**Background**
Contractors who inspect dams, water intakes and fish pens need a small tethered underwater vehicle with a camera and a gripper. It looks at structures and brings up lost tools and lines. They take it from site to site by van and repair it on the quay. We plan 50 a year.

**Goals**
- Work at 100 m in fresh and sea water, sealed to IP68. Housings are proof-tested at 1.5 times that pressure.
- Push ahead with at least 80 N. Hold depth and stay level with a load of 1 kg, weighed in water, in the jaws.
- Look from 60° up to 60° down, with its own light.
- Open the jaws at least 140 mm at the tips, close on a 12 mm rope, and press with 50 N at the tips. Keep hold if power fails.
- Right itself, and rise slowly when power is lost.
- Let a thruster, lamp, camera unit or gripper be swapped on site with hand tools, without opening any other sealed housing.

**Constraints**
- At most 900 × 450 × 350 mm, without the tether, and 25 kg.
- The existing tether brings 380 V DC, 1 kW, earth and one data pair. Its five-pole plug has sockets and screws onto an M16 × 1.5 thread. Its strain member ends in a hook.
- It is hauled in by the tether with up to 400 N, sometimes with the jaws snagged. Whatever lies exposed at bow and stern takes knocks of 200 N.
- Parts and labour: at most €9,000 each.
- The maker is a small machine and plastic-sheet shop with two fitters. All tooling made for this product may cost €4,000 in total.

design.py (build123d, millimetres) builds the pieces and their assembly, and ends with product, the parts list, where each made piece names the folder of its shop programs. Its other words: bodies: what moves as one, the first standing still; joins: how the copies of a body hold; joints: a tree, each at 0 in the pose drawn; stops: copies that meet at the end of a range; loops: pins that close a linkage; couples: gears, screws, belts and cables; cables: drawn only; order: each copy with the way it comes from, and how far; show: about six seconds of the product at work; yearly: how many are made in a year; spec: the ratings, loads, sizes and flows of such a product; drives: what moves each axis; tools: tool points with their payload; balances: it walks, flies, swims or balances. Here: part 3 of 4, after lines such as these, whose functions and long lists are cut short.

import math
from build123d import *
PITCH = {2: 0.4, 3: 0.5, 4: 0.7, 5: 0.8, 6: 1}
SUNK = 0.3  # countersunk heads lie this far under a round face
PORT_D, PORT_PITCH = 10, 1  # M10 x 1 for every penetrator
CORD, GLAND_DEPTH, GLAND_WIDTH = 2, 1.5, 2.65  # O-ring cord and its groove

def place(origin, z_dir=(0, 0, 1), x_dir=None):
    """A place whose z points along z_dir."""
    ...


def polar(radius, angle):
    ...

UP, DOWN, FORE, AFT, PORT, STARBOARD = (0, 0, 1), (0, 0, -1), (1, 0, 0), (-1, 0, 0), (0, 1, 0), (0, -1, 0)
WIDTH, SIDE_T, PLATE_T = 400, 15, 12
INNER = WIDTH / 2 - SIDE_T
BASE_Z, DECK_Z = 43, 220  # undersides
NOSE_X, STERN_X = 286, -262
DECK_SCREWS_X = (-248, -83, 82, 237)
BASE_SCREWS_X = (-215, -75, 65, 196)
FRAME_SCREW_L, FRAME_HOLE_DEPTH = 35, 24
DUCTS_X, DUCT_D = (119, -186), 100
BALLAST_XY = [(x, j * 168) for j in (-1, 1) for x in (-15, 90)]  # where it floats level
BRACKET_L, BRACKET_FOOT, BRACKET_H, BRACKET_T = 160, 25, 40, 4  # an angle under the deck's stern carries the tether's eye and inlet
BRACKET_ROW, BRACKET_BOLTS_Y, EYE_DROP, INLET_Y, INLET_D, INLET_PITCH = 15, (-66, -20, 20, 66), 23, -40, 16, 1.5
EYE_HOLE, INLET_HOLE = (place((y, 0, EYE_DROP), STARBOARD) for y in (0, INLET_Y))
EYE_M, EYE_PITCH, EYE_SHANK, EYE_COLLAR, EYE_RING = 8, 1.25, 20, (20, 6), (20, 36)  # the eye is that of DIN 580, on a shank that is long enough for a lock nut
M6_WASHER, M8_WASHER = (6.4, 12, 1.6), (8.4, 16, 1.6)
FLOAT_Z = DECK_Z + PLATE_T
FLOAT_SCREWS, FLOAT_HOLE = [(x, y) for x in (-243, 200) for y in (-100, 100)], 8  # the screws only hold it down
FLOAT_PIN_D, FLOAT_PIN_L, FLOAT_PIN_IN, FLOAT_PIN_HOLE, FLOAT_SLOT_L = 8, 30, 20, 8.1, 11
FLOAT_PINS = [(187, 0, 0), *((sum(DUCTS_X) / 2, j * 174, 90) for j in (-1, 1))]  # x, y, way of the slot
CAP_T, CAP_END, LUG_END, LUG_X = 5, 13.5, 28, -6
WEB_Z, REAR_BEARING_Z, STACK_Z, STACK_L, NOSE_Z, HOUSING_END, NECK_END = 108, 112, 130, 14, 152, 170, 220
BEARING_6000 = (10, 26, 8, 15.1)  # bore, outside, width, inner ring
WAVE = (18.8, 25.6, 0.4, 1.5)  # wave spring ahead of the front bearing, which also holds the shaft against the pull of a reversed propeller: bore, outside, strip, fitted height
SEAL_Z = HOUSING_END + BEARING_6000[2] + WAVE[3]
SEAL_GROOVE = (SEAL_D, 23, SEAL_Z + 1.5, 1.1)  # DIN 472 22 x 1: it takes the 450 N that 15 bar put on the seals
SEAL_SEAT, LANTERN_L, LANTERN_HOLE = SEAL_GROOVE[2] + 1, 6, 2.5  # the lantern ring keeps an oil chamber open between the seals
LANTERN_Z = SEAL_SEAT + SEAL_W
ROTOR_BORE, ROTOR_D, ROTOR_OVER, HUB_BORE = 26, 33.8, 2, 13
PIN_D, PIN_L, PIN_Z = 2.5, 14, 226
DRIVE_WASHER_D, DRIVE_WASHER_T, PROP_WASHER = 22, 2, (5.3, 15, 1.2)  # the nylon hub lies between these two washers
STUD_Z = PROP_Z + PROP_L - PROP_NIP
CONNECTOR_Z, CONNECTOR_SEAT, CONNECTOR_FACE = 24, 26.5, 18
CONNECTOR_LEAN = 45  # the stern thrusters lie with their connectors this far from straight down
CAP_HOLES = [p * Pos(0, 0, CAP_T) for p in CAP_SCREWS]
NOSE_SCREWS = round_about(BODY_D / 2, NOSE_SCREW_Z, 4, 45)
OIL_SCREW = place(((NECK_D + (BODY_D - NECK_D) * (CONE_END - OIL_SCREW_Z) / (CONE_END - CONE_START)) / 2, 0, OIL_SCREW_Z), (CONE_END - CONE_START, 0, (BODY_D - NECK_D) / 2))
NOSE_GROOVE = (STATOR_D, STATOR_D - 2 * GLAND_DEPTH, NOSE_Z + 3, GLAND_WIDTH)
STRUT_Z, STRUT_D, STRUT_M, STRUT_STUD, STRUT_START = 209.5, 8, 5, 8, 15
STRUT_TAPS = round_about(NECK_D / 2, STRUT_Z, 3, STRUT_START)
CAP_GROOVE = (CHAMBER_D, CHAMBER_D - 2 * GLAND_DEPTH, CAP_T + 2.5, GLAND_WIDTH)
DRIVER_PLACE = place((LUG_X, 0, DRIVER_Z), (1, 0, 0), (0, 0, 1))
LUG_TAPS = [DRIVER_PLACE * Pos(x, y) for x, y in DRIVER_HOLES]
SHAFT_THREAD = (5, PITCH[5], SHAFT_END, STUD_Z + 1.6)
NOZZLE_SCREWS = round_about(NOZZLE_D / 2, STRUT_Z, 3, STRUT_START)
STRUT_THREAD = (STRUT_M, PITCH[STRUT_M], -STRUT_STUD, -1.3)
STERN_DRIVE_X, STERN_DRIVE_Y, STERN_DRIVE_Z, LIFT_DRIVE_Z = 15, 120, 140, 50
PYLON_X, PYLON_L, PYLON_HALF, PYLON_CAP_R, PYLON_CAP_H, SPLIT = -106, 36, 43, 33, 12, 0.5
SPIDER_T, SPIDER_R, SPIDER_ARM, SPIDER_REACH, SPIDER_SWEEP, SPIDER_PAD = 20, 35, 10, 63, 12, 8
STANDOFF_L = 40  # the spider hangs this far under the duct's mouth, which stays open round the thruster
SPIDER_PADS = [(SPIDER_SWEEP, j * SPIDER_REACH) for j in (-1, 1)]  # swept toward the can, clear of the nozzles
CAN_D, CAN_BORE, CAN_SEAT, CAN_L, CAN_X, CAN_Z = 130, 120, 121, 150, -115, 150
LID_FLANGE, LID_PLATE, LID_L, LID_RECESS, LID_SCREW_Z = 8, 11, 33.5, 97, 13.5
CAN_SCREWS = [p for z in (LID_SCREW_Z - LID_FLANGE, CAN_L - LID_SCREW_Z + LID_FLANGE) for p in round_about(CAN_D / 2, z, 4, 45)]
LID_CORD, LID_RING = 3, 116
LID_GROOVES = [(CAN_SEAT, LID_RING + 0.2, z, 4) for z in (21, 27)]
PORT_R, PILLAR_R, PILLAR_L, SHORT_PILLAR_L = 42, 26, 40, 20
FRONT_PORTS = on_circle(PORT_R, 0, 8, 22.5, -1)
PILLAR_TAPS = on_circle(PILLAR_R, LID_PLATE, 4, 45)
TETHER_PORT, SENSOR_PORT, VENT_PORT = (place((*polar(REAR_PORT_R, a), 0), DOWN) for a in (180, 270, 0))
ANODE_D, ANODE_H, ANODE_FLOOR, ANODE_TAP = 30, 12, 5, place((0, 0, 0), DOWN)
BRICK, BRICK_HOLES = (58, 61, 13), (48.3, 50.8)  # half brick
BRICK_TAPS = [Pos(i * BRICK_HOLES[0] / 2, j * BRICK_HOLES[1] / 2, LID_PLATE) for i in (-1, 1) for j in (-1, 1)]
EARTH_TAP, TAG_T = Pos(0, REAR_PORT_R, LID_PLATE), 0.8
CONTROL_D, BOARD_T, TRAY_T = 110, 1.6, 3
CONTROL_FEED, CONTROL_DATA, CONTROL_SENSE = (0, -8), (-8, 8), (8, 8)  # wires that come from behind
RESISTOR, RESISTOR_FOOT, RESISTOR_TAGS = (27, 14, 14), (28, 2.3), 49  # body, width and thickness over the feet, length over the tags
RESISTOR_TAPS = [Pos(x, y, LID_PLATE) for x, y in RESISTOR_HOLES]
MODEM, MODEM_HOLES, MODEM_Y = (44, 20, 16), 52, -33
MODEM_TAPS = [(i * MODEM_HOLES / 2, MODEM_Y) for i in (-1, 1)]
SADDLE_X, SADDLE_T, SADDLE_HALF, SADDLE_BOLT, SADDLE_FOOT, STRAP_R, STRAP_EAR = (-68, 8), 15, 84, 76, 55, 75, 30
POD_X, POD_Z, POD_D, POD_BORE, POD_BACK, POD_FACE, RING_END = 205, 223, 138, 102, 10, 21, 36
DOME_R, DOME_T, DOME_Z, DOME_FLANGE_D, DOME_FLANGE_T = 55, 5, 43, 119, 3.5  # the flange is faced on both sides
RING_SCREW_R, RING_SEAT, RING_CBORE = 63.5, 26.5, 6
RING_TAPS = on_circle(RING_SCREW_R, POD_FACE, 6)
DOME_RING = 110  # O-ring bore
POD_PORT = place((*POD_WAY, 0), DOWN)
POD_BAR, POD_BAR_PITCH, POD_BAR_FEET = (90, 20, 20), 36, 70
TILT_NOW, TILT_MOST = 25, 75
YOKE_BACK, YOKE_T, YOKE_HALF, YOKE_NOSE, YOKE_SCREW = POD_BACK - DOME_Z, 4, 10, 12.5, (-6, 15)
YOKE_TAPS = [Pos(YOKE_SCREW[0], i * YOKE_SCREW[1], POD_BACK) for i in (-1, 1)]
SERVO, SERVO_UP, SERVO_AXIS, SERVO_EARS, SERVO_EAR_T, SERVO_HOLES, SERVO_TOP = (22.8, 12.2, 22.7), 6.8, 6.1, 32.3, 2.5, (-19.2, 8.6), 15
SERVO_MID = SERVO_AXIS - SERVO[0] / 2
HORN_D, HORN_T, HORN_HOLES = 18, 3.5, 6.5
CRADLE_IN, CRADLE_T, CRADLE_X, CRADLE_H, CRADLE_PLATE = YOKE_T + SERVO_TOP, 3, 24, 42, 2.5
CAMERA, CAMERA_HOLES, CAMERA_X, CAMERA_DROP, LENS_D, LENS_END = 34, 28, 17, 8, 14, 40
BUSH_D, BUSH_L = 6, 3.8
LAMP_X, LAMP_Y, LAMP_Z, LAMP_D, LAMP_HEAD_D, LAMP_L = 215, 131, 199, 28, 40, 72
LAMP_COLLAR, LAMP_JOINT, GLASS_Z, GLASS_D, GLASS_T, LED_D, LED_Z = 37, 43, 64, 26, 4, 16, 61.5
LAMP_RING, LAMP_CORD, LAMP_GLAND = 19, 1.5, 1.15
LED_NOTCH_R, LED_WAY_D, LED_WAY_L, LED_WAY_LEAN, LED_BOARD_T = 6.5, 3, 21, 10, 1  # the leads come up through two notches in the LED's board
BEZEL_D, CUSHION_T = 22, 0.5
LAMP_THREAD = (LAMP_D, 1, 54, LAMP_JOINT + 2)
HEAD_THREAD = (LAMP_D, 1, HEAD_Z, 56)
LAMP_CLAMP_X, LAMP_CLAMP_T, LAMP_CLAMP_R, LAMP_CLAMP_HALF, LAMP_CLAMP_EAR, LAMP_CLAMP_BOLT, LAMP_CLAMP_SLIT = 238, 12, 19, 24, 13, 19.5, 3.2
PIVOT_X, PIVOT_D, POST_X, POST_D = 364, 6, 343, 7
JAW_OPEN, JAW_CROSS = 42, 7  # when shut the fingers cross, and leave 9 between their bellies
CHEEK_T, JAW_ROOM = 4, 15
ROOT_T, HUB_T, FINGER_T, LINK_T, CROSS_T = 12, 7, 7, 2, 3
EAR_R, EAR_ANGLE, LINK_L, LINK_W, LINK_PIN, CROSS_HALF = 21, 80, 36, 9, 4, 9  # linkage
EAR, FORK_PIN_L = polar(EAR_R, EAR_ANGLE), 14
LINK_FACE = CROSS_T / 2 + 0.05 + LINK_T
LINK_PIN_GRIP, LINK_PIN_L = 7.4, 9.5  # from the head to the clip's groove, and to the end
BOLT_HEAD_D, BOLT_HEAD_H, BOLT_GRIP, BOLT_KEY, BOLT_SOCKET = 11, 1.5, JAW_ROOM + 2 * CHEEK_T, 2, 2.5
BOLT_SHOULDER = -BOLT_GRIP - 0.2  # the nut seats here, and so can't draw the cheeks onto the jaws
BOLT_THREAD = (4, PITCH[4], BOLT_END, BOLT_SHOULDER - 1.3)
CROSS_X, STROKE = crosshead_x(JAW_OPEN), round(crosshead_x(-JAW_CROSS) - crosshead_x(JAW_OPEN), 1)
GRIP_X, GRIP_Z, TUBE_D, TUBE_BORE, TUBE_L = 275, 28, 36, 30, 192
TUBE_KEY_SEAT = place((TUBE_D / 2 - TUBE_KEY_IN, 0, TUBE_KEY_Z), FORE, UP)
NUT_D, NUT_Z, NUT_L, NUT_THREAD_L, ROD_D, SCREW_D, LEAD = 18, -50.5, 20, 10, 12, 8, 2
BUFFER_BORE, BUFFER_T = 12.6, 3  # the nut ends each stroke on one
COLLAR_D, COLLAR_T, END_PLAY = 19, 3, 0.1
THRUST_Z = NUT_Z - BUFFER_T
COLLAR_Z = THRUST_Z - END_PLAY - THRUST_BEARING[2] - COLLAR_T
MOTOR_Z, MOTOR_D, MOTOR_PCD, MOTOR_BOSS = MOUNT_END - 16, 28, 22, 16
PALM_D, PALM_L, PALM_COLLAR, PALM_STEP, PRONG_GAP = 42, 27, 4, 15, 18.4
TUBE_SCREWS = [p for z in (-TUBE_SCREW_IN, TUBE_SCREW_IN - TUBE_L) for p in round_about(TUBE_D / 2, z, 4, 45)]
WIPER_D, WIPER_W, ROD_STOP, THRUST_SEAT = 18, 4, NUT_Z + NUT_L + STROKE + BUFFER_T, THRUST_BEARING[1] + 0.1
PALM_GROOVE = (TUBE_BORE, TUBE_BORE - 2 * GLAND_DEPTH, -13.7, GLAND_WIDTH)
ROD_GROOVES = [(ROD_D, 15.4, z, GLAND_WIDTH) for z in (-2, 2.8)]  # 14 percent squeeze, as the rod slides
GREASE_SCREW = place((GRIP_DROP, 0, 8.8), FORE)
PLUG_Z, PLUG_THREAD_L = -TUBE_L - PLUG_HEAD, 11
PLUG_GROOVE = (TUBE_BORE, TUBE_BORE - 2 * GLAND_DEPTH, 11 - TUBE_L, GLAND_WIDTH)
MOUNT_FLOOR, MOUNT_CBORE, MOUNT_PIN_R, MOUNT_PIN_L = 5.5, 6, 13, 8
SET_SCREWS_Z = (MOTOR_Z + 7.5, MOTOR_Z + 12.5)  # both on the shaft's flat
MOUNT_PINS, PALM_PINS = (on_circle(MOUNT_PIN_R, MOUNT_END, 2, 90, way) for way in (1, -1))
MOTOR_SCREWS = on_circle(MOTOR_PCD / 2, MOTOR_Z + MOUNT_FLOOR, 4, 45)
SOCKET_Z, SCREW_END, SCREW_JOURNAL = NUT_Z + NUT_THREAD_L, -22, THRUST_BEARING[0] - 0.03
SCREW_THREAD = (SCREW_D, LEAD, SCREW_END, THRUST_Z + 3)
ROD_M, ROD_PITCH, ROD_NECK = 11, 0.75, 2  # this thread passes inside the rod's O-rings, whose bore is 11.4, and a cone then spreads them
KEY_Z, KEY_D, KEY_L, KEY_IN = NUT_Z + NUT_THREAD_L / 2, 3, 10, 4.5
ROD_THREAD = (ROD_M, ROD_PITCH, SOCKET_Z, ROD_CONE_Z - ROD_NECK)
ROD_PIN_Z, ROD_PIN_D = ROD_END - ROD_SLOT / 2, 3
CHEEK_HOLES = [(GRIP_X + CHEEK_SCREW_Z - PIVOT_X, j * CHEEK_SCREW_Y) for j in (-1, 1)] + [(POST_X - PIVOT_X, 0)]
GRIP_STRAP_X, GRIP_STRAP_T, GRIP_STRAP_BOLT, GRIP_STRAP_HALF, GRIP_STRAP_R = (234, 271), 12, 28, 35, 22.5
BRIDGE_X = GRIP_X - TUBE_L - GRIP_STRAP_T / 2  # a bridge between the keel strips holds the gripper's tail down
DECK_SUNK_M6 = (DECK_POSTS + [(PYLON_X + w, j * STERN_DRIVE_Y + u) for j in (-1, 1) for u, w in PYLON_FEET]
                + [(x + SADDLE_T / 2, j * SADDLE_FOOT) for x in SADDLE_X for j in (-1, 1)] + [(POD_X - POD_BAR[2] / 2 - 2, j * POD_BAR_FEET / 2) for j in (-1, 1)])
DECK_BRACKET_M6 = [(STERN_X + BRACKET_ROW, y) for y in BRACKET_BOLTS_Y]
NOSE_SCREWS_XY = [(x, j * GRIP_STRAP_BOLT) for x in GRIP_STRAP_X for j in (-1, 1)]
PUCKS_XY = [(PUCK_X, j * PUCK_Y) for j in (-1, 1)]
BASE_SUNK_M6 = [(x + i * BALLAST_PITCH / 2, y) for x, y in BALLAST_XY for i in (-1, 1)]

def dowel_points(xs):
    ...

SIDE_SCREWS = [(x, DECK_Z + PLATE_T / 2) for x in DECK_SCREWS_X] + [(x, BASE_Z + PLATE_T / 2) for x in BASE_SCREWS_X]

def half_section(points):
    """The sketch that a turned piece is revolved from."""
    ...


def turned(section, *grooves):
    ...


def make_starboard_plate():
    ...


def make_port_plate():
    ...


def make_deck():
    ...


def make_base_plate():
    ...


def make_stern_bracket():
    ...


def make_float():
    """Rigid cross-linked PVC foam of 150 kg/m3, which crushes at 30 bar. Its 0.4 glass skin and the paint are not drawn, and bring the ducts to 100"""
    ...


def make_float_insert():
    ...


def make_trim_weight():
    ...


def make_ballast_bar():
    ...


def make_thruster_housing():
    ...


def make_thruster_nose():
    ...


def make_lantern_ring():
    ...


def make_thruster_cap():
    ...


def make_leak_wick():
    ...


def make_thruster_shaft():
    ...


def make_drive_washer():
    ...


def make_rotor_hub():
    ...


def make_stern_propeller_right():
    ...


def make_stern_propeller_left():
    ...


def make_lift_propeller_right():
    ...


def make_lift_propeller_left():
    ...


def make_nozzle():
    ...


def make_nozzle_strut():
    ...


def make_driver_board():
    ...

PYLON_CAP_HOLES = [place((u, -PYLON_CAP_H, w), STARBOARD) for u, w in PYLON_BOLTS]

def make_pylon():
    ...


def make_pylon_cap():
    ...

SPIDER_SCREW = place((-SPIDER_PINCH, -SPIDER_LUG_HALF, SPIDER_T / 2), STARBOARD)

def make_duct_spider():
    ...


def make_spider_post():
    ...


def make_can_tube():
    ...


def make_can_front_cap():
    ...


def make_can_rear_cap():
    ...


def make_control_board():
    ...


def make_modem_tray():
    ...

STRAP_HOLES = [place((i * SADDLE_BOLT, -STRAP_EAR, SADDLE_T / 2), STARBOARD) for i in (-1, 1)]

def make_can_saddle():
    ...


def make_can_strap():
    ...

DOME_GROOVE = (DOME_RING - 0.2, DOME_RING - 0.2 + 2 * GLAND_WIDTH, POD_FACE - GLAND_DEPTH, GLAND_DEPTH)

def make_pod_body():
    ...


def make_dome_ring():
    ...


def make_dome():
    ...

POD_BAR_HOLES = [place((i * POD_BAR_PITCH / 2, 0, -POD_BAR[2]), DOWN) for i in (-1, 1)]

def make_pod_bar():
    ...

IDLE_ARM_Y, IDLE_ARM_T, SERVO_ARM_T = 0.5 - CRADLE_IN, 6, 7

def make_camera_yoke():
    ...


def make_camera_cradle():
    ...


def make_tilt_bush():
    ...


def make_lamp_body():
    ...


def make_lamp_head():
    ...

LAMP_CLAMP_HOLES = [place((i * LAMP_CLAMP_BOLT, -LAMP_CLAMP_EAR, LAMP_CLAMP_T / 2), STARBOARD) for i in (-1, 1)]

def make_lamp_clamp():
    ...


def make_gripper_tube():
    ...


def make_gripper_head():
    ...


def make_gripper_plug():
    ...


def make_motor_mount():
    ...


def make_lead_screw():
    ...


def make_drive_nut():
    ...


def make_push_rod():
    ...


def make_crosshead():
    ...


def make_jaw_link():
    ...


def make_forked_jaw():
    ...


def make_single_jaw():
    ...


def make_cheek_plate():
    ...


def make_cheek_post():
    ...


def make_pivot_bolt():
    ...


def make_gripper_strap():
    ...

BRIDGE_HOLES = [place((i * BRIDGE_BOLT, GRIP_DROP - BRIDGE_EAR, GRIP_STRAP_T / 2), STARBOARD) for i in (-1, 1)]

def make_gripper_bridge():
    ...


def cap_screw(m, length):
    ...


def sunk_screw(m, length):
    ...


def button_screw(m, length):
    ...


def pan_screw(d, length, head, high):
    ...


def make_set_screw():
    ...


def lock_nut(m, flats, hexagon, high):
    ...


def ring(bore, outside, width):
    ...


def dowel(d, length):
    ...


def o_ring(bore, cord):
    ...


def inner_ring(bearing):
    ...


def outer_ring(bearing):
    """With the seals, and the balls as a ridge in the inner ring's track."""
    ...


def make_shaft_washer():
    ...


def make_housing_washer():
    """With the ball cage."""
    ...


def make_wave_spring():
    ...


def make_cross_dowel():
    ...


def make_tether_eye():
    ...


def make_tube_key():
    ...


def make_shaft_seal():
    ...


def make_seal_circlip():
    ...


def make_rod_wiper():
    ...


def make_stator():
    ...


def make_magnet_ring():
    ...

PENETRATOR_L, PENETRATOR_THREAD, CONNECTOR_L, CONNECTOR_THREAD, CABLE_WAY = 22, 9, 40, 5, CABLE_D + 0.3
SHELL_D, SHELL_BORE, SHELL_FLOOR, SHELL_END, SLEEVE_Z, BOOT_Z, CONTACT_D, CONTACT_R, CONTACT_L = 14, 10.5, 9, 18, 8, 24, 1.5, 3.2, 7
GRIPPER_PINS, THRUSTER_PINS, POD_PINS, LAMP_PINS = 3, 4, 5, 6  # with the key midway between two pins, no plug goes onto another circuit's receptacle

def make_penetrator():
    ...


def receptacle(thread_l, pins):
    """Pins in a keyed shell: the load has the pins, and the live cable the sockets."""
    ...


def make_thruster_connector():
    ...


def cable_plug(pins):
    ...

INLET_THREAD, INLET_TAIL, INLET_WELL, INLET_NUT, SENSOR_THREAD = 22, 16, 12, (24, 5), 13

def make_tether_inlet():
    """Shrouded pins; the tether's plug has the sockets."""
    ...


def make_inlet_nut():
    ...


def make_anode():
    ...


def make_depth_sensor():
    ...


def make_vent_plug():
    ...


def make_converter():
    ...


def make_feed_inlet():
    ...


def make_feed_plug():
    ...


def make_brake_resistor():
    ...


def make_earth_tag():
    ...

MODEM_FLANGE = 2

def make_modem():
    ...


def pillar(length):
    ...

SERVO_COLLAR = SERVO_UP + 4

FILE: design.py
def make_servo_case():
    with BuildPart() as case:
        with Locations((SERVO_MID, 0, SERVO_UP)):
            Box(*SERVO, align=(Align.CENTER, Align.CENTER, Align.MAX))
        with BuildSketch():
            with Locations((SERVO_MID, 0)):
                RectangleRounded(SERVO_EARS, SERVO[1], 1)
            with Locations(*[(x, 0) for x in SERVO_HOLES]):
                Circle(2.3 / 2, mode=Mode.SUBTRACT)
        extrude(amount=SERVO_EAR_T)
        Cylinder(11.6 / 2, SERVO_COLLAR, align=(Align.CENTER, Align.CENTER, Align.MIN))
        with Locations((0, 0, SERVO_COLLAR)):
            Hole(4.9 / 2, 2)
    return case.part


def make_servo_horn():
    with BuildPart() as horn:
        revolve(half_section([(0, SERVO_COLLAR - 2), (4.8, SERVO_COLLAR - 2), (4.8, SERVO_TOP), (0, SERVO_TOP)]), Axis.Z)
        with BuildSketch(Plane.XY.offset(SERVO_TOP)):
            SlotOverall(HORN_D, 7, rotation=90)
        extrude(amount=-HORN_T)
        with Locations((0, HORN_HOLES), (0, -HORN_HOLES)):
            Hole(2 / 2)
    return horn.part


def make_camera_module():
    with BuildPart() as camera:
        with BuildSketch():
            RectangleRounded(CAMERA, CAMERA, 3)
            with GridLocations(CAMERA_HOLES, CAMERA_HOLES, 2, 2):
                Circle(2.3 / 2, mode=Mode.SUBTRACT)
        extrude(amount=BOARD_T)
        end = LENS_END - CAMERA_X
        revolve(half_section([(0, BOARD_T), (LENS_D + 3, BOARD_T), (LENS_D + 3, 13, 0.5), (12, 13), (12, end - 6), (LENS_D, end - 6), (LENS_D, end, 0.5), (9, end), (7, end - 1), (0, end - 0.3)]), Axis.Z)
    return camera.part


def make_led():
    with BuildPart() as led:
        revolve(half_section([(0, 0), (LED_D, 0), (LED_D, LED_BOARD_T), (9, LED_BOARD_T), (9, 1.6), (0, 1.6)]), Axis.Z)
        with BuildSketch():
            with PolarLocations(LED_D / 2, 2):
                SlotCenterToCenter(LED_D - 2 * LED_NOTCH_R, LED_WAY_D + 0.2)
        extrude(amount=LED_BOARD_T, mode=Mode.SUBTRACT)
    return led.part


def make_lamp_glass():
    return turned([(0, 0), (GLASS_D, 0, 0.3), (GLASS_D, GLASS_T, 0.3), (0, GLASS_T)])


MOTOR_L, GEARBOX_L, MOTOR_SHAFT = 84, 37, 16


def make_gear_motor():
    with BuildPart() as motor:
        revolve(half_section([(0, -MOTOR_L - 2), (9, -MOTOR_L - 2), (9, -MOTOR_L), (MOTOR_D - 0.3, -MOTOR_L, -0.8), (MOTOR_D - 0.3, -GEARBOX_L), (MOTOR_D, -GEARBOX_L), (MOTOR_D, 0, 0.4), (MOTOR_BOSS, 0), (MOTOR_BOSS, 2), (6.1, 2), (6.1, -5), (0, -5)]), Axis.Z)
        with PolarLocations(MOTOR_PCD / 2, 4, 45):
            Hole(3 / 2, 5)
        with Locations((9, 0, -MOTOR_L - 2.5), (-9, 0, -MOTOR_L - 2.5)):
            Box(0.5, 2.5, 7)  # terminals
    return motor.part


def make_gear_motor_shaft():
    with BuildPart() as shaft:
        revolve(half_section([(0, -5), (6, -5), (6, MOTOR_SHAFT, 0.4), (0, MOTOR_SHAFT)]), Axis.Z)
        with Locations((5.5, 0, MOTOR_SHAFT - 6)):
            Box(6, 6, 12, mode=Mode.SUBTRACT)  # the flat
    return shaft.part


def make_link_pin():
    return turned([(0, -LINK_PIN_L), (LINK_PIN - 0.02, -LINK_PIN_L, 0.4), (LINK_PIN - 0.02, 0), (6, 0), (6, 1, 0.3), (0, 1)], (LINK_PIN, 3.2, -LINK_PIN_GRIP - 0.65, 0.65))


def make_e_clip():
    with BuildPart() as clip:
        with BuildSketch():
            Circle(7 / 2)
            Circle(3.2 / 2, mode=Mode.SUBTRACT)
            Rectangle(7, 2.7, align=(Align.MIN, Align.CENTER), mode=Mode.SUBTRACT)
        extrude(amount=0.6)
    return clip.part


# ================================================================ Places
LEAN_Y, LEAN_Z = polar(1, -CONNECTOR_LEAN)
THRUSTERS = [place((STERN_DRIVE_X, j * STERN_DRIVE_Y, STERN_DRIVE_Z), AFT, (0, -j * LEAN_Y, LEAN_Z)) for j in (-1, 1)] + [place((x, 0, LIFT_DRIVE_Z), UP, way) for x, way in zip(DUCTS_X, (AFT, FORE))]
NOSES = [THRUSTERS[0] * Rot(0, 0, 90), *THRUSTERS[1:]]  # both nozzles have one strut upright
PYLONS = [place((PYLON_X, j * STERN_DRIVE_Y, STERN_DRIVE_Z), FORE) for j in (-1, 1)]
SPIDERS = [place((x, 0, DECK_Z - STANDOFF_L - SPIDER_T), UP, way) for x, way in zip(DUCTS_X, (AFT, FORE))]
BRACKET = place((STERN_X, 0, DECK_Z), DOWN, PORT)
EYE, EYE_BACK, INLET = BRACKET * EYE_HOLE, *(BRACKET * p * place((0, 0, -BRACKET_T), DOWN) for p in (EYE_HOLE, INLET_HOLE))
SADDLES = [place((x, 0, CAN_Z), FORE) for x in SADDLE_X]
CAN = place((CAN_X, 0, CAN_Z), FORE)
FRONT_CAP, REAR_CAP = place((CAN_X + CAN_L + LID_FLANGE, 0, CAN_Z), AFT), place((CAN_X - LID_FLANGE, 0, CAN_Z), FORE)
CONTROL = place((CAN_X + CAN_L + LID_FLANGE - LID_PLATE - PILLAR_L - BOARD_T, 0, CAN_Z), FORE)
TRAY = CONTROL * Pos(0, 0, -SHORT_PILLAR_L - TRAY_T)
FEED, RESISTOR_PLACE = CONTROL * place((*CONTROL_FEED, 0), DOWN), FRONT_CAP * Pos(0, 0, LID_PLATE)
MODEM_PLACE = TRAY * place((0, MODEM_Y, 0), DOWN)
POD = place((POD_X, 0, POD_Z), FORE)
POD_BAR_PLACE = POD * Pos(0, DECK_Z - POD_BAR[1] / 2 - POD_Z, 0)
YOKE = Pos(POD_X + DOME_Z, 0, POD_Z)
CRADLE = YOKE * Rot(0, -TILT_NOW, 0)
SERVO_PLACE = YOKE * place((0, YOKE_T, 0), PORT)
CAMERA_PLACE = CRADLE * place((CAMERA_X, 0, -CAMERA_DROP), FORE)
BUSH = YOKE * place((0, IDLE_ARM_Y, 0), STARBOARD)
LAMPS = [place((LAMP_X, j * LAMP_Y, LAMP_Z), FORE) for j in (-1, 1)]
LAMP_CLAMPS = [place((LAMP_CLAMP_X, j * LAMP_Y, LAMP_Z), FORE) for j in (-1, 1)]
GRIPPER = place((GRIP_X, 0, GRIP_Z), FORE, UP)
GRIP_STRAPS = [place((x - GRIP_STRAP_T / 2, 0, GRIP_Z), FORE) for x in GRIP_STRAP_X]
BRIDGE = place((BRIDGE_X - GRIP_STRAP_T / 2, 0, GRIP_Z), FORE)
THRUST_FACES = [GRIPPER * place((0, 0, COLLAR_Z), DOWN), GRIPPER * Pos(0, 0, COLLAR_Z + COLLAR_T)]
PIVOT = Pos(PIVOT_X, 0, GRIP_Z)
CHEEKS = [PIVOT * Rot(turn, 0, 0) * Pos(0, 0, JAW_ROOM / 2) for turn in (0, 180)]
OPEN_EAR = polar(EAR_R, EAR_ANGLE + JAW_OPEN)
EARS = [(PIVOT_X + OPEN_EAR[0], j * OPEN_EAR[1], GRIP_Z) for j in (-1, 1)]
KNUCKLES = [(CROSS_X, j * CROSS_HALF, GRIP_Z) for j in (-1, 1)]
LINKS = [place(a, UP, Vector(b) - Vector(a)) * Pos(0, 0, z) for a, b in zip(KNUCKLES, EARS) for z in (-LINK_FACE, LINK_FACE - LINK_T)]
LINK_PINS = [place(p, UP, way) * Pos(0, 0, LINK_FACE) for p, way in zip((*KNUCKLES, EARS[0]), (PORT, STARBOARD, PORT))]
SIDES = [place((0, y, 0), STARBOARD) for y in (-INNER, WIDTH / 2)]
DECK, BASE = Pos(0, 0, DECK_Z), Pos(0, 0, BASE_Z)
PORTS = [FRONT_CAP * p for p in FRONT_PORTS] + [REAR_CAP * TETHER_PORT]
CONNECTORS = ([t * place((CONNECTOR_SEAT, 0, CONNECTOR_Z), FORE) for t in THRUSTERS] + [POD * POD_PORT] + [p * place((0, 0, 0), DOWN) for p in LAMPS] + [GRIPPER * place((0, 0, PLUG_Z), DOWN)])
SUNK_IN = Pos(0, 0, -SUNK)
DECK_SCREW_L, LARGE_WASHER = 25, (6.4, 18, 1.6)

if __name__ == "__main__":
    frame_screw, cross_dowel, deck_screw, float_screw = sunk_screw(6, FRAME_SCREW_L), make_cross_dowel(), sunk_screw(6, DECK_SCREW_L), cap_screw(6, 25)
    radial_screw, cap_end_screw, nozzle_screw, cheek_screw = sunk_screw(3, 8), button_screw(3, 12), sunk_screw(3, 10), sunk_screw(4, 10)
    short_screw, tray_screw, modem_screw, strap_screw, pinch_screw = cap_screw(3, 6), cap_screw(3, 8), cap_screw(3, 5), cap_screw(5, 45), cap_screw(4, 20)
    housing, nose, cap, shaft, hub, driver = make_thruster_housing(), make_thruster_nose(), make_thruster_cap(), make_thruster_shaft(), make_rotor_hub(), make_driver_board()
    stator, magnets, seal, connector, penetrator = make_stator(), make_magnet_ring(), make_shaft_seal(), make_thruster_connector(), make_penetrator()
    outer_6000, inner_6000, nose_ring, cap_ring = outer_ring(BEARING_6000), inner_ring(BEARING_6000), o_ring(NOSE_GROOVE[1], CORD), o_ring(CAP_GROOVE[1], CORD)
    drive_pin, washer, prop_nut, insert, puck = dowel(PIN_D, PIN_L), ring(*PROP_WASHER), lock_nut(5, 8, 4.7, 6.2), make_float_insert(), make_trim_weight()
    nozzle, strut, pylon, pylon_cap, spider = make_nozzle(), make_nozzle_strut(), make_pylon(), make_pylon_cap(), make_duct_spider()
    saddle, can_strap, can_ring, long_pillar, short_pillar = make_can_saddle(), make_can_strap(), o_ring(LID_RING, LID_CORD), pillar(PILLAR_L), pillar(SHORT_PILLAR_L)
    brick_screw, ring_screw, bar_screw, yoke_screw, horn_screw = cap_screw(3, 18), cap_screw(3, 12), cap_screw(4, 25), cap_screw(3, 10), cap_screw(2, 6)
    small_screw, servo_screw, lamp_screw, nose_screw, weight_screw = pan_screw(2.2, 6.5, 4.2, 1.8), pan_screw(2.2, 9.5, 4.2, 1.8), cap_screw(4, 45), button_screw(5, 25), button_screw(5, 20)
    lamp_body, lamp_head, lamp_clamp, led, glass, lamp_ring = make_lamp_body(), make_lamp_head(), make_lamp_clamp(), make_led(), make_lamp_glass(), o_ring(LAMP_RING, LAMP_CORD)
    tube_ring, rod_ring, mount_pin, link_pin = o_ring(PALM_GROOVE[1], CORD), o_ring(ROD_D, CORD), dowel(2, MOUNT_PIN_L), make_link_pin()
    e_clip, set_screw = make_e_clip(), make_set_screw()
    link, cheek, grip_strap, ballast, large_washer = make_jaw_link(), make_cheek_plate(), make_gripper_strap(), make_ballast_bar(), ring(*LARGE_WASHER)
    bearings, seal_clip = [t * Pos(0, 0, z) for t in THRUSTERS for z in (REAR_BEARING_Z, HOUSING_END)], make_seal_circlip()
    wave_spring, lantern, oil_screw, spider_post, post_screw = make_wave_spring(), make_lantern_ring(), sunk_screw(3, 6), make_spider_post(), cap_screw(6, 30)
    bracket_screw, bracket_washer, bracket_nut, float_pin = sunk_screw(6, 30), ring(*M6_WASHER), lock_nut(6, 10, 5.2, 7), dowel(FLOAT_PIN_D, FLOAT_PIN_L)
    thruster_plug, lamp_connector, lamp_plug, drive_washer, wick = cable_plug(THRUSTER_PINS), receptacle(PENETRATOR_THREAD, LAMP_PINS), cable_plug(LAMP_PINS), make_drive_washer(), make_leak_wick()
    shaft_washer, housing_washer, buffer, cushion = make_shaft_washer(), make_housing_washer(), ring(BUFFER_BORE, NUT_D, BUFFER_T), ring(BEZEL_D, GLASS_D, CUSHION_T)

    def in_groove(groove):
        return Pos(0, 0, groove[2] + groove[3] / 2)

    assembly = Compound(children=[
        DECK * make_deck(),  # Deck-1
        BASE * make_base_plate(),  # Base plate-1
        SIDES[0] * make_starboard_plate(),  # Starboard plate-1
        SIDES[1] * make_port_plate(),  # Port plate-1
        *[place((x, j * WIDTH / 2, z), (0, j, 0)) * frame_screw for j in (-1, 1) for x, z in SIDE_SCREWS],  # Frame screw
        *[place((x, y, z + PLATE_T), UP, PORT) * cross_dowel for z, xs in ((DECK_Z, DECK_SCREWS_X), (BASE_Z, BASE_SCREWS_X)) for x, y in dowel_points(xs)],  # Cross dowel
        *[Pos(x, y, FLOAT_Z) * deck_screw for x, y in DECK_SUNK_M6],  # Deck screw
        BRACKET * make_stern_bracket(),  # Stern bracket-1
        *[Pos(x, y, FLOAT_Z) * bracket_screw for x, y in DECK_BRACKET_M6],  # Bracket screw
        *[place((x, y, DECK_Z - BRACKET_T), DOWN) * bracket_washer for x, y in DECK_BRACKET_M6],  # Bracket washer
        *[place((x, y, DECK_Z - BRACKET_T - M6_WASHER[2]), DOWN) * bracket_nut for x, y in DECK_BRACKET_M6],  # Bracket nut
        EYE_BACK * ring(*M8_WASHER),  # Eye washer-1
        EYE_BACK * Pos(0, 0, M8_WASHER[2]) * lock_nut(EYE_M, 13, 6.8, 9.2),  # Eye nut-1
        INLET * make_tether_inlet(),  # Tether inlet-1
        BRACKET * INLET_HOLE * make_inlet_nut(),  # Inlet nut-1
        EYE * make_tether_eye(),  # Tether eye-1
        Pos(0, 0, FLOAT_Z) * make_float(),  # Float-1
        *[place((x, y, FLOAT_Z), DOWN) * insert for x, y in FLOAT_SCREWS],  # Float insert
        *[place((x, y, FLOAT_Z + FLOAT_PIN_IN), DOWN) * float_pin for x, y, _ in FLOAT_PINS],  # Float dowel
        *[place((x, y, DECK_Z), DOWN) * large_washer for x, y in FLOAT_SCREWS],  # Float washer
        *[place((x, y, DECK_Z - LARGE_WASHER[2]), DOWN) * float_screw for x, y in FLOAT_SCREWS],  # Float screw
        *[Pos(x, y, BASE_Z) * puck for x, y in PUCKS_XY],  # Trim weight
        *[Pos(x, y, BASE_Z + PLATE_T) * weight_screw for x, y in PUCKS_XY],  # Weight screw
        *[Pos(x, y, BASE_Z) * ballast for x, y in BALLAST_XY],  # Ballast bar
        *[Pos(x, y, BASE_Z + PLATE_T) * deck_screw for x, y in BASE_SUNK_M6],  # Ballast screw
        *[t * housing for t in THRUSTERS],  # Thruster housing
        *[t * nose for t in NOSES],  # Thruster nose
        *[t * cap for t in THRUSTERS],  # Thruster cap
        *[t * shaft for t in THRUSTERS],  # Thruster shaft
        *[t * hub for t in THRUSTERS],  # Rotor hub
        *[t * Pos(0, 0, STACK_Z) * stator for t in THRUSTERS],  # Thruster stator
        *[t * Pos(0, 0, STACK_Z - ROTOR_OVER) * magnets for t in THRUSTERS],  # Thruster rotor
        *[p * outer_6000 for p in bearings],  # Shaft bearing outer
        *[p * inner_6000 for p in bearings],  # Shaft bearing inner
        *[t * Pos(0, 0, SEAL_Z - WAVE[3]) * wave_spring for t in THRUSTERS],  # Preload spring
        *[t * Pos(0, 0, z) * seal for t in THRUSTERS for z in (LANTERN_Z + LANTERN_L, SEAL_SEAT)],  # Shaft seal
        *[t * Pos(0, 0, LANTERN_Z) * lantern for t in NOSES],  # Lantern ring

        *[t * OIL_SCREW * SUNK_IN * oil_screw for t in NOSES],  # Oil screw
        *[t * Pos(0, 0, SEAL_GROOVE[2]) * seal_clip for t in THRUSTERS],  # Seal circlip
        *[t * in_groove(NOSE_GROOVE) * nose_ring for t in THRUSTERS],  # Nose O-ring
        *[t * in_groove(CAP_GROOVE) * cap_ring for t in THRUSTERS],  # Cap O-ring
        *[t * p * SUNK_IN * radial_screw for t in THRUSTERS for p in NOSE_SCREWS],  # Nose screw
        *[t * p * cap_end_screw for t in THRUSTERS for p in CAP_HOLES],  # Cap screw
        *[t * DRIVER_PLACE * driver for t in THRUSTERS],  # Driver board
        *[t * p * Pos(0, 0, BOARD_T) * short_screw for t in THRUSTERS for p in LUG_TAPS],  # Driver screw
        *[t * Pos(0, 0, CAP_END) * wick for t in THRUSTERS],  # Leak wick
        *[p * connector for p in CONNECTORS[:4]],  # Thruster connector
        *[p * thruster_plug for p in CONNECTORS[:4]],  # Cable plug
        CONNECTORS[4] * receptacle(PENETRATOR_THREAD, POD_PINS),  # Bulkhead connector-1
        CONNECTORS[4] * cable_plug(POD_PINS),  # Pod cable plug-1
        *[p * lamp_connector for p in CONNECTORS[5:7]],  # Lamp connector
        *[p * lamp_plug for p in CONNECTORS[5:7]],  # Lamp cable plug
        CONNECTORS[7] * receptacle(PENETRATOR_THREAD, GRIPPER_PINS),  # Gripper connector-1
        CONNECTORS[7] * cable_plug(GRIPPER_PINS),  # Gripper cable plug-1
        *[t * drive_washer for t in THRUSTERS],  # Drive washer
        *[t * place((-PIN_L / 2, 0, PIN_Z), FORE) * drive_pin for t in THRUSTERS],  # Drive pin
        THRUSTERS[0] * make_stern_propeller_right(),  # Stern propeller right-1
        THRUSTERS[1] * make_stern_propeller_left(),  # Stern propeller left-1
        THRUSTERS[2] * make_lift_propeller_right(),  # Lift propeller right-1
        THRUSTERS[3] * make_lift_propeller_left(),  # Lift propeller left-1
        *[t * Pos(0, 0, STUD_Z) * washer for t in THRUSTERS],  # Propeller washer
        *[t * Pos(0, 0, STUD_Z + PROP_WASHER[2]) * prop_nut for t in THRUSTERS],  # Propeller nut
        *[t * nozzle for t in NOSES[:2]],  # Nozzle
        *[t * p * strut for t in NOSES[:2] for p in STRUT_TAPS],  # Nozzle strut
        *[t * p * SUNK_IN * nozzle_screw for t in NOSES[:2] for p in NOZZLE_SCREWS],  # Nozzle screw
        *[p * pylon for p in PYLONS],  # Pylon
        *[p * pylon_cap for p in PYLONS],  # Pylon cap
        *[p * h * bar_screw for p in PYLONS for h in PYLON_CAP_HOLES],  # Pylon screw
        *[p * spider for p in SPIDERS],  # Duct spider
        *[p * SPIDER_SCREW * pinch_screw for p in SPIDERS],  # Pinch screw
        *[p * Pos(x, y, SPIDER_T) * spider_post for p in SPIDERS for x, y in SPIDER_PADS],  # Spider post
        *[p * place((x, y, 0), DOWN) * post_screw for p in SPIDERS for x, y in SPIDER_PADS],  # Post screw
        CAN * make_can_tube(),  # Can tube-1
        FRONT_CAP * make_can_front_cap(),  # Can front cap-1
        REAR_CAP * make_can_rear_cap(),  # Can rear cap-1
        *[c * in_groove(g) * can_ring for c in (FRONT_CAP, REAR_CAP) for g in LID_GROOVES],  # Can O-ring
        *[CAN * p * SUNK_IN * cheek_screw for p in CAN_SCREWS],  # Can screw
        *[p * penetrator for p in PORTS],  # Penetrator
        REAR_CAP * ANODE_TAP * make_anode(),  # Anode-1
        REAR_CAP * ANODE_TAP * Pos(0, 0, ANODE_FLOOR) * cap_screw(4, 10),  # Anode screw-1
        REAR_CAP * SENSOR_PORT * make_depth_sensor(),  # Depth sensor-1
        REAR_CAP * VENT_PORT * make_vent_plug(),  # Vent plug-1
        REAR_CAP * Pos(0, 0, LID_PLATE) * make_converter(),  # Converter-1
        *[REAR_CAP * p * Pos(0, 0, BRICK[2]) * brick_screw for p in BRICK_TAPS],  # Converter screw
        REAR_CAP * EARTH_TAP * make_earth_tag(),  # Earth tag-1
        REAR_CAP * EARTH_TAP * Pos(0, 0, TAG_T) * short_screw,  # Earth screw-1
        *[FRONT_CAP * p * long_pillar for p in PILLAR_TAPS],  # Long pillar
        RESISTOR_PLACE * make_brake_resistor(),  # Brake resistor-1
        *[FRONT_CAP * p * Pos(0, 0, RESISTOR_FOOT[1]) * tray_screw for p in RESISTOR_TAPS],  # Resistor screw
        CONTROL * make_control_board(),  # Control board-1
        FEED * make_feed_inlet(),  # Feed inlet-1
        FEED * make_feed_plug(),  # Feed plug-1
        *[FRONT_CAP * p * Pos(0, 0, PILLAR_L + BOARD_T) * short_pillar for p in PILLAR_TAPS],  # Short pillar
        TRAY * make_modem_tray(),  # Modem tray-1
        *[FRONT_CAP * p * Pos(0, 0, PILLAR_L + BOARD_T + SHORT_PILLAR_L + TRAY_T) * tray_screw for p in PILLAR_TAPS],  # Tray screw
        MODEM_PLACE * make_modem(),  # Tether modem-1
        *[MODEM_PLACE * Pos(x, 0, MODEM_FLANGE) * modem_screw for x, _ in MODEM_TAPS],  # Modem screw
        *[p * saddle for p in SADDLES],  # Can saddle
        *[p * can_strap for p in SADDLES],  # Can strap
        *[p * h * strap_screw for p in SADDLES for h in STRAP_HOLES],  # Strap screw
        POD * make_pod_body(),  # Pod body-1
        POD * Pos(0, 0, DOME_GROOVE[2] + CORD / 2 - 0.25) * o_ring(DOME_RING, CORD),  # Dome O-ring-1
        POD * make_dome(),  # Dome-1
        POD * make_dome_ring(),  # Dome ring-1
        *[POD * p * Pos(0, 0, RING_SEAT - POD_FACE) * ring_screw for p in RING_TAPS],  # Ring screw
        POD_BAR_PLACE * make_pod_bar(),  # Pod bar-1
        *[POD_BAR_PLACE * p * bar_screw for p in POD_BAR_HOLES],  # Bar screw
        YOKE * make_camera_yoke(),  # Camera yoke-1
        *[POD * p * Pos(0, 0, YOKE_T) * yoke_screw for p in YOKE_TAPS],  # Yoke screw
        SERVO_PLACE * make_servo_case(),  # Tilt servo-1
        CRADLE * place((0, YOKE_T, 0), PORT) * make_servo_horn(),  # Tilt servo horn-1
        *[SERVO_PLACE * Pos(x, 0, SERVO_EAR_T) * servo_screw for x in SERVO_HOLES],  # Servo screw
        CRADLE * make_camera_cradle(),  # Camera cradle-1
        *[CRADLE * place((0, CRADLE_IN + CRADLE_T, i * HORN_HOLES), PORT) * horn_screw for i in (-1, 1)],  # Horn screw
        BUSH * make_tilt_bush(),  # Tilt bush-1
        BUSH * Pos(0, 0, BUSH_L + 1) * servo_screw,  # Bush screw-1
        CAMERA_PLACE * make_camera_module(),  # Camera module-1
        *[CAMERA_PLACE * place((i * CAMERA_HOLES / 2, j * CAMERA_HOLES / 2, 0), DOWN) * small_screw for i in (-1, 1) for j in (-1, 1)],  # Camera screw
        *[p * lamp_body for p in LAMPS],  # Lamp body
        *[p * Pos(0, 0, LED_Z) * led for p in LAMPS],  # Lamp LED
        *[p * Pos(0, 0, GLASS_Z - 0.58) * lamp_ring for p in LAMPS],  # Lamp O-ring
        *[p * Pos(0, 0, GLASS_Z) * glass for p in LAMPS],  # Lamp glass
        *[p * Pos(0, 0, GLASS_Z + GLASS_T) * cushion for p in LAMPS],  # Lamp cushion
        *[p * lamp_head for p in LAMPS],  # Lamp head
        *[p * lamp_clamp for p in LAMP_CLAMPS],  # Lamp clamp
        *[p * h * lamp_screw for p in LAMP_CLAMPS for h in LAMP_CLAMP_HOLES],  # Lamp screw
        GRIPPER * make_gripper_tube(),  # Gripper tube-1
        GRIPPER * TUBE_KEY_SEAT * make_tube_key(),  # Tube key-1
        GRIPPER * make_gripper_head(),  # Gripper head-1
        GRIPPER * make_gripper_plug(),  # Gripper plug-1
        *[GRIPPER * in_groove(g) * tube_ring for g in (PALM_GROOVE, PLUG_GROOVE)],  # Tube O-ring
        *[GRIPPER * in_groove(g) * rod_ring for g in ROD_GROOVES],  # Rod O-ring
        GRIPPER * Pos(0, 0, PALM_STEP - WIPER_W) * make_rod_wiper(),  # Rod wiper-1
        *[GRIPPER * p * SUNK_IN * radial_screw for p in TUBE_SCREWS],  # Tube screw
        GRIPPER * GREASE_SCREW * button_screw(3, 8),  # Grease screw-1
        GRIPPER * make_motor_mount(),  # Motor mount-1
        GRIPPER * Pos(0, 0, MOTOR_Z) * make_gear_motor(),  # Gripper motor-1
        GRIPPER * Pos(0, 0, MOTOR_Z) * make_gear_motor_shaft(),  # Gripper motor shaft-1
        *[GRIPPER * p * yoke_screw for p in MOTOR_SCREWS],  # Motor screw
        *[GRIPPER * p * Pos(0, 0, -MOUNT_PIN_L / 2) * mount_pin for p in MOUNT_PINS],  # Mount pin
        GRIPPER * make_lead_screw(),  # Lead screw-1
        *[GRIPPER * place((5.5, 0, z), FORE) * set_screw for z in SET_SCREWS_Z],  # Set screw
        *[p * housing_washer for p in THRUST_FACES],  # Thrust bearing outer
        *[p * shaft_washer for p in THRUST_FACES],  # Thrust bearing inner
        *[GRIPPER * Pos(0, 0, z) * buffer for z in (THRUST_Z, ROD_STOP - BUFFER_T)],  # Buffer
        GRIPPER * make_drive_nut(),  # Drive nut-1
        GRIPPER * place((KEY_IN, 0, KEY_Z), FORE) * dowel(KEY_D, KEY_L),  # Key pin-1
        GRIPPER * make_push_rod(),  # Push rod-1
        Pos(CROSS_X, 0, GRIP_Z - CROSS_T / 2) * make_crosshead(),  # Crosshead-1
        GRIPPER * place((-ROD_D / 2, 0, ROD_PIN_Z), FORE) * dowel(ROD_PIN_D, ROD_D),  # Rod pin-1
        *[p * link for p in LINKS],  # Jaw link
        *[p * link_pin for p in LINK_PINS],  # Link pin
        *[p * Pos(0, 0, -LINK_PIN_GRIP - 0.6) * e_clip for p in LINK_PINS],  # Link clip
        Pos(*EARS[1]) * Pos(0, 0, -FORK_PIN_L / 2) * dowel(LINK_PIN, FORK_PIN_L),  # Fork pin-1
        Pos(*EARS[1]) * Pos(0, 0, -CROSS_T / 2) * ring(LINK_PIN + 0.2, 8, CROSS_T),  # Link spacer-1
        PIVOT * Rot(0, 0, JAW_OPEN) * make_forked_jaw(),  # Forked jaw-1
        PIVOT * Rot(180, 0, JAW_OPEN) * make_single_jaw(),  # Single jaw-1
        *[p * cheek for p in CHEEKS],  # Cheek plate
        Pos(POST_X, 0, GRIP_Z - JAW_ROOM / 2) * make_cheek_post(),  # Cheek post-1
        *[p * Pos(x, y, CHEEK_T) * cheek_screw for p in CHEEKS for x, y in CHEEK_HOLES],  # Cheek screw
        PIVOT * Pos(0, 0, BOLT_GRIP / 2) * make_pivot_bolt(),  # Pivot bolt-1
        PIVOT * place((0, 0, BOLT_GRIP / 2 + BOLT_SHOULDER), DOWN) * ring(4.3, 9, 0.8),  # Pivot washer-1
        PIVOT * place((0, 0, BOLT_GRIP / 2 + BOLT_SHOULDER - 0.8), DOWN) * lock_nut(4, 7, 3.2, 5),  # Pivot nut-1
        *[p * grip_strap for p in GRIP_STRAPS],  # Gripper strap
        *[Pos(x, y, BASE_Z + PLATE_T) * nose_screw for x, y in NOSE_SCREWS_XY],  # Gripper screw
        BRIDGE * make_gripper_bridge(),  # Gripper bridge-1
        *[BRIDGE * p * pinch_screw for p in BRIDGE_HOLES],  # Bridge screw
    ])


# ================================================================ The product
def xyz(vector):
    return [round(v, 3) for v in Vector(vector)]


def point(frame, *local):
    return xyz((frame * Pos(*local)).position)


def way(frame, local=UP):
    return xyz((frame * Pos(*local)).position - frame.position)


def copies(name, count, k=0):
    """The names of the k-th lot of count copies."""
    return [f"{name}-{k * count + i + 1}" for i in range(count)]


def put(names, direction=None, travel=0):
    step = {"put": [names] if isinstance(names, str) else names}
    return step | {"from": list(direction), "travel": travel} if direction else step


def put_each(names, frames, travel):
    return [put(name, way(frame), travel) for name, frame in zip(names, frames)]


def group(name, steps, direction, travel):
    return [{"group": name, "steps": steps}, put("@" + name, direction, travel)]


def thread(male, d, pitch, z0, z1, frame=Location()):
    return {"male": male, "d": d, "pitch": pitch, "from": point(frame, 0, 0, z0), "to": point(frame, 0, 0, z1)}


def made(material, finish, *threads):
    return {"material": material, "finish": finish} | ({"threads": list(threads)} if threads else {})


def unit(name, material, finish, grams, *threads):
    return {"bought": name, "grams": grams} | made(material, finish, *threads)


def a4(name):
    return {"bought": name, "material": "stainless steel 316", "finish": "stainless steel"}


ALUMINIUM, STAINLESS, ACETAL, BRONZE = "aluminium 6061-T6", "stainless steel 316", "acetal (POM)", "phosphor bronze"
BLACK, GREY, RED = "#1b1b1d anodised aluminium", "#3c3e44 anodised aluminium", "#7a1f26 anodised aluminium"
WHITE, DARK, BRIGHT = "#e9e9ee plastic", "black plastic", "stainless steel"
MOTOR = "frameless brushless motor 50 x 14, bore 26, 0.42 N m, 48 V 4.4 A, 3800 rpm"
GEAR_MOTOR = "planetary gear motor 28 x 84, 395 size, 51:1, with 6 mm D-shaft, 12 V 1.5 A, 120 rpm, 0.6 N m"
TILT_SERVO = "hobby servo micro 13 g, metal gears, 0.18 N m, 5 V, two-armed horn"
THRUST_BALLS = "thrust ball bearing F12-21M, 12 x 21 x 5, C0 about 4 kN"
THRUSTER_NAMES = ("starboard", "port", "front lift", "rear lift")
PROPELLERS = ("Stern propeller right-1", "Stern propeller left-1", "Lift propeller right-1", "Lift propeller left-1")

pieces = {
    "Deck": made("HDPE", WHITE), "Base plate": made("HDPE", WHITE), "Starboard plate": made("HDPE", WHITE), "Port plate": made("HDPE", WHITE),
    "Float": made("foam", "#e8c126 paint"), "Float insert": made(STAINLESS, BRIGHT), "Trim weight": made(STAINLESS, "black paint"), "Ballast bar": made(STAINLESS, BRIGHT),
    "Thruster housing": made(ALUMINIUM, BLACK), "Thruster nose": made(ALUMINIUM, BLACK, *[thread(False, STRUT_M, PITCH[STRUT_M], 0, -9, p) for p in STRUT_TAPS]), "Thruster cap": made(ALUMINIUM, BLACK),
    "Thruster shaft": made(STAINLESS, BRIGHT, thread(True, *SHAFT_THREAD)), "Rotor hub": made(ALUMINIUM, "aluminium"), "Driver board": made("FR4", "green plastic"),
    "Stern propeller right": made("PA12", DARK), "Stern propeller left": made("PA12", DARK), "Lift propeller right": made("PA12", DARK), "Lift propeller left": made("PA12", DARK),
    "Nozzle": made(ACETAL, DARK), "Nozzle strut": made(STAINLESS, BRIGHT, thread(True, *STRUT_THREAD)),
    "Pylon": made(ACETAL, DARK), "Pylon cap": made(ACETAL, DARK), "Duct spider": made(ALUMINIUM, BLACK),
    "Can tube": made(ALUMINIUM, BLACK), "Can front cap": made(ALUMINIUM, BLACK), "Can rear cap": made(ALUMINIUM, BLACK), "Control board": made("FR4", "green plastic"),
    "Modem tray": made("aluminium 5052-H32", "aluminium"), "Can saddle": made("HDPE", DARK), "Can strap": made("HDPE", DARK),
    "Pod body": made(ALUMINIUM, GREY), "Dome": made("acrylic", "clear"), "Dome ring": made(ALUMINIUM, GREY), "Pod bar": made(ALUMINIUM, BLACK),
    "Camera yoke": made("PA12", DARK), "Camera cradle": made("PA12", DARK), "Tilt bush": made(BRONZE, "bronze"),
    "Lamp body": made(ALUMINIUM, RED, thread(True, *LAMP_THREAD)), "Lamp head": made(ALUMINIUM, BLACK, thread(False, *HEAD_THREAD)), "Lamp clamp": made("HDPE", WHITE),
    "Gripper tube": made(ALUMINIUM, BLACK), "Gripper head": made(ALUMINIUM, BLACK), "Gripper plug": made(ALUMINIUM, BLACK), "Motor mount": made(ALUMINIUM, "aluminium"),
    "Lead screw": made(STAINLESS, BRIGHT, thread(True, *SCREW_THREAD)),
    "Drive nut": made(BRONZE, "bronze", thread(False, SCREW_D, LEAD, NUT_Z, SOCKET_Z), thread(False, ROD_M, ROD_PITCH, NUT_Z + NUT_L, SOCKET_Z + ROD_NECK)),
    "Push rod": made(STAINLESS, BRIGHT, thread(True, *ROD_THREAD)), "Crosshead": made(STAINLESS, "blackened steel"), "Jaw link": made(STAINLESS, "blackened steel"),
    "Forked jaw": made(ALUMINIUM, BLACK), "Single jaw": made(ALUMINIUM, BLACK), "Cheek plate": made(ALUMINIUM, BLACK), "Cheek post": made(STAINLESS, BRIGHT),
    "Pivot bolt": made(STAINLESS, BRIGHT, thread(True, *BOLT_THREAD)), "Gripper strap": made(ACETAL, WHITE),
    "Gripper bridge": made(ACETAL, DARK), "Stern bracket": made(STAINLESS, BRIGHT), "Spider post": made(ALUMINIUM, BLACK), "Lantern ring": made(ALUMINIUM, "aluminium"),
    "Drive washer": made(STAINLESS, BRIGHT), "Leak wick": made("felt", "white felt"),
}
pieces = {name: {"folder": name.lower().replace(" ", "_")} | entry for name, entry in pieces.items()} | {
    "Frame screw": a4("ISO10642 M6x35"), "Deck screw": a4("ISO10642 M6x25"), "Ballast screw": a4("ISO10642 M6x25"), "Eye nut": a4("ISO7040 M8"), "Float screw": a4("ISO4762 M6x25"), "Weight screw": a4("ISO7380 M5x20"),
    "Nose screw": a4("ISO10642 M3x8"), "Cap screw": a4("ISO7380 M3x12"), "Driver screw": a4("ISO4762 M3x6"), "Nozzle screw": a4("ISO10642 M3x10"), "Pylon screw": a4("ISO4762 M4x25"),
    "Pinch screw": a4("ISO4762 M4x20"), "Can screw": a4("ISO10642 M4x10"), "Converter screw": a4("ISO4762 M3x18"), "Tray screw": a4("ISO4762 M3x8"), "Modem screw": a4("ISO4762 M3x5"),
    "Strap screw": a4("ISO4762 M5x45"), "Ring screw": a4("ISO4762 M3x12") | {"finish": "blackened steel"}, "Bar screw": a4("ISO4762 M4x25"), "Yoke screw": a4("ISO4762 M3x10"),
    "Servo screw": a4("TAPPING 2.2x9.5"), "Horn screw": a4("ISO4762 M2x6"), "Bush screw": a4("TAPPING 2.2x9.5"), "Camera screw": a4("TAPPING 2.2x6.5"), "Lamp screw": a4("ISO4762 M4x45"),
    "Tube screw": a4("ISO10642 M3x8"), "Grease screw": a4("ISO7380 M3x8"), "Motor screw": a4("ISO4762 M3x10"), "Set screw": a4("ISO4026 M3x3"), "Cheek screw": a4("ISO10642 M4x10"),
    "Gripper screw": a4("ISO7380 M5x25"), "Propeller nut": a4("ISO7040 M5"), "Pivot washer": a4("ISO7089 M4"), "Pivot nut": a4("ISO10511 M4"),
    "Drive pin": a4("ISO2338 2.5x14"), "Mount pin": a4("ISO2338 2x8"), "Key pin": a4("ISO2338 3x10"), "Rod pin": a4("ISO2338 3x12"), "Link clip": a4("DIN6799 3.2"),
    "Link pin": unit("headed hinge pin 4 x 9.5 with groove for a DIN 6799 clip, stainless A4", STAINLESS, BRIGHT, 1.1),
    "Fork pin": a4("ISO2338 4x14"), "Link spacer": unit("spacer ring 4.2 x 8 x 3, stainless A4", STAINLESS, BRIGHT, 0.9),
    "Bracket screw": a4("ISO10642 M6x30"), "Bracket washer": a4("ISO7089 M6"), "Bracket nut": a4("ISO7040 M6"), "Eye washer": a4("ISO7089 M8"),
    "Float dowel": a4("ISO2338 8x30"), "Resistor screw": a4("ISO4762 M3x8"), "Tube key": unit("parallel key DIN6885 A 8 x 7 x 40, stainless A4", STAINLESS, BRIGHT, 17),
    "Propeller washer": unit("wide washer ISO 7093, 5.3 x 15 x 1.2, stainless A4", STAINLESS, BRIGHT, 1.5),
    "Post screw": a4("ISO4762 M6x30"), "Bridge screw": a4("ISO4762 M4x20"), "Anode screw": a4("ISO4762 M4x10"), "Oil screw": a4("ISO10642 M3x6"),
    "Shaft bearing outer": {"bought": "BEARING 6000"}, "Shaft bearing inner": {"bought": "BEARING 6000"},
    "Thrust bearing outer": unit(THRUST_BALLS, "bearing steel 100Cr6", "steel", 3.8), "Thrust bearing inner": unit(THRUST_BALLS, "bearing steel 100Cr6", "steel", 2.4),
    "Preload spring": unit("wave spring washer for a 26 mm bearing, gap type of tempered flat wire, 25.6 x 18.8 x 0.4, three waves, free height 2.5, 115 N at 1.5", "spring steel", "blackened steel", 0.75),
    "Buffer": unit("buffer washer 12.6 x 18 x 3, polyurethane 90 Shore A", "TPU", "black rubber", 0.5),
    "Lamp cushion": unit("nylon washer 22 x 26 x 0.5", "PA6", DARK, 0.1),
    "Anode": unit("zinc button anode 30 x 12 for an M4 screw", "zinc", "zinc", 50),
    "Nose O-ring": {"bought": "ORING 47x2"}, "Cap O-ring": {"bought": "ORING 40x2"}, "Can O-ring": {"bought": "ORING 116x3"}, "Dome O-ring": {"bought": "ORING 110x2"},
    "Lamp O-ring": {"bought": "ORING 19x1.5"}, "Tube O-ring": {"bought": "ORING 27x2"}, "Rod O-ring": {"bought": "ORING 12x2"},
    "Cross dowel": unit("cross dowel barrel nut M6, 10 x 12, slotted, stainless A4", STAINLESS, BRIGHT, 5.6, thread(False, 6, 1, -5, 5, place((0, 0, -PLATE_T / 2), FORE))),
    "Float washer": unit("wide washer ISO 7093, 6.4 x 18 x 1.6, stainless A4", STAINLESS, BRIGHT, 2.8),
    "Earth tag": unit("earth ring terminal M3, tinned copper", "copper", "tin", 0.3), "Earth screw": a4("ISO4762 M3x6"),
    "Tether eye": unit("collared eye bolt M8 x 20, 140 kg, stainless A4", STAINLESS, BRIGHT, 52, thread(True, EYE_M, EYE_PITCH, 0, -EYE_SHANK)),
    "Thruster stator": unit(MOTOR, "laminated silicon steel and copper", "copper", 114),
    "Thruster rotor": unit(MOTOR, "steel ring with neodymium magnets", "nickel", 49),
    "Shaft seal": unit("pressure shaft seal 10 x 22 x 7, PTFE lip in an FKM case, 15 bar at 2 m/s", "rubber FKM", "black rubber", 5),
    "Seal circlip": unit("bore circlip DIN 472 22 x 1, groove 23 x 1.1", "spring steel", "blackened steel", 1),
    "Rod wiper": unit("rod wiper 12 x 18 x 4, NBR", "rubber NBR", "black rubber", 1),

    **{name: unit(f"underwater bulkhead receptacle M10 x 1 with O-ring, keyed, {pins} pins, 10 A, 30 bar, with leads", "anodised aluminium and polyurethane", DARK, 8,
                  thread(True, PORT_D, PORT_PITCH, 0, -length), thread(True, SHELL_D, 1, SHELL_END, 6))
       for name, length, pins in (("Thruster connector", CONNECTOR_THREAD, THRUSTER_PINS), ("Bulkhead connector", PENETRATOR_THREAD, POD_PINS), ("Lamp connector", PENETRATOR_THREAD, LAMP_PINS),
                                  ("Gripper connector", PENETRATOR_THREAD, GRIPPER_PINS))},
    **{name: unit(f"underwater cable plug, keyed, {pins} sockets, 10 A, 30 bar, with locking sleeve, moulded on 6 mm cable", "acetal and polyurethane", DARK, 12, thread(False, SHELL_D, 1, SLEEVE_Z, SHELL_END))
       for name, pins in (("Cable plug", THRUSTER_PINS), ("Pod cable plug", POD_PINS), ("Lamp cable plug", LAMP_PINS), ("Gripper cable plug", GRIPPER_PINS))},
    "Feed inlet": unit("keyed power connector XT60, board half with 2 pins, 30 A", "PA6 and brass", "yellow plastic", 3.5),
    "Feed plug": unit("keyed power connector XT60, cable half with 2 sockets and wire cover, 30 A", "PA6 and brass", "yellow plastic", 4.5),
    "Brake resistor": unit("aluminium-housed wirewound resistor 4.7 ohm, size HS25, for pulses of 7 J", ALUMINIUM, "gold anodised aluminium", 14),
    "Penetrator": unit("cable penetrator M10 x 1 with O-ring and compression seal for 6 mm cable, 30 bar", ALUMINIUM, BLACK, 9, thread(True, PORT_D, PORT_PITCH, 0, -PENETRATOR_THREAD)),
    "Tether inlet": unit("underwater panel inlet M16 x 1.5, keyed, 5 shrouded pins with leading earth, 600 V 10 A, moulded on 6 mm cable", STAINLESS, BRIGHT, 42, thread(True, INLET_D, INLET_PITCH, 0, -INLET_THREAD)),
    "Inlet nut": unit("thin panel nut M16 x 1.5, stainless A4", STAINLESS, BRIGHT, 12, thread(False, INLET_D, INLET_PITCH, 0, INLET_NUT[1])),
    "Depth sensor": unit("depth sensor 30 bar, I2C, 3.3 V, M10 x 1 with O-ring", STAINLESS, BRIGHT, 18, thread(True, PORT_D, PORT_PITCH, 0, -SENSOR_THREAD)),
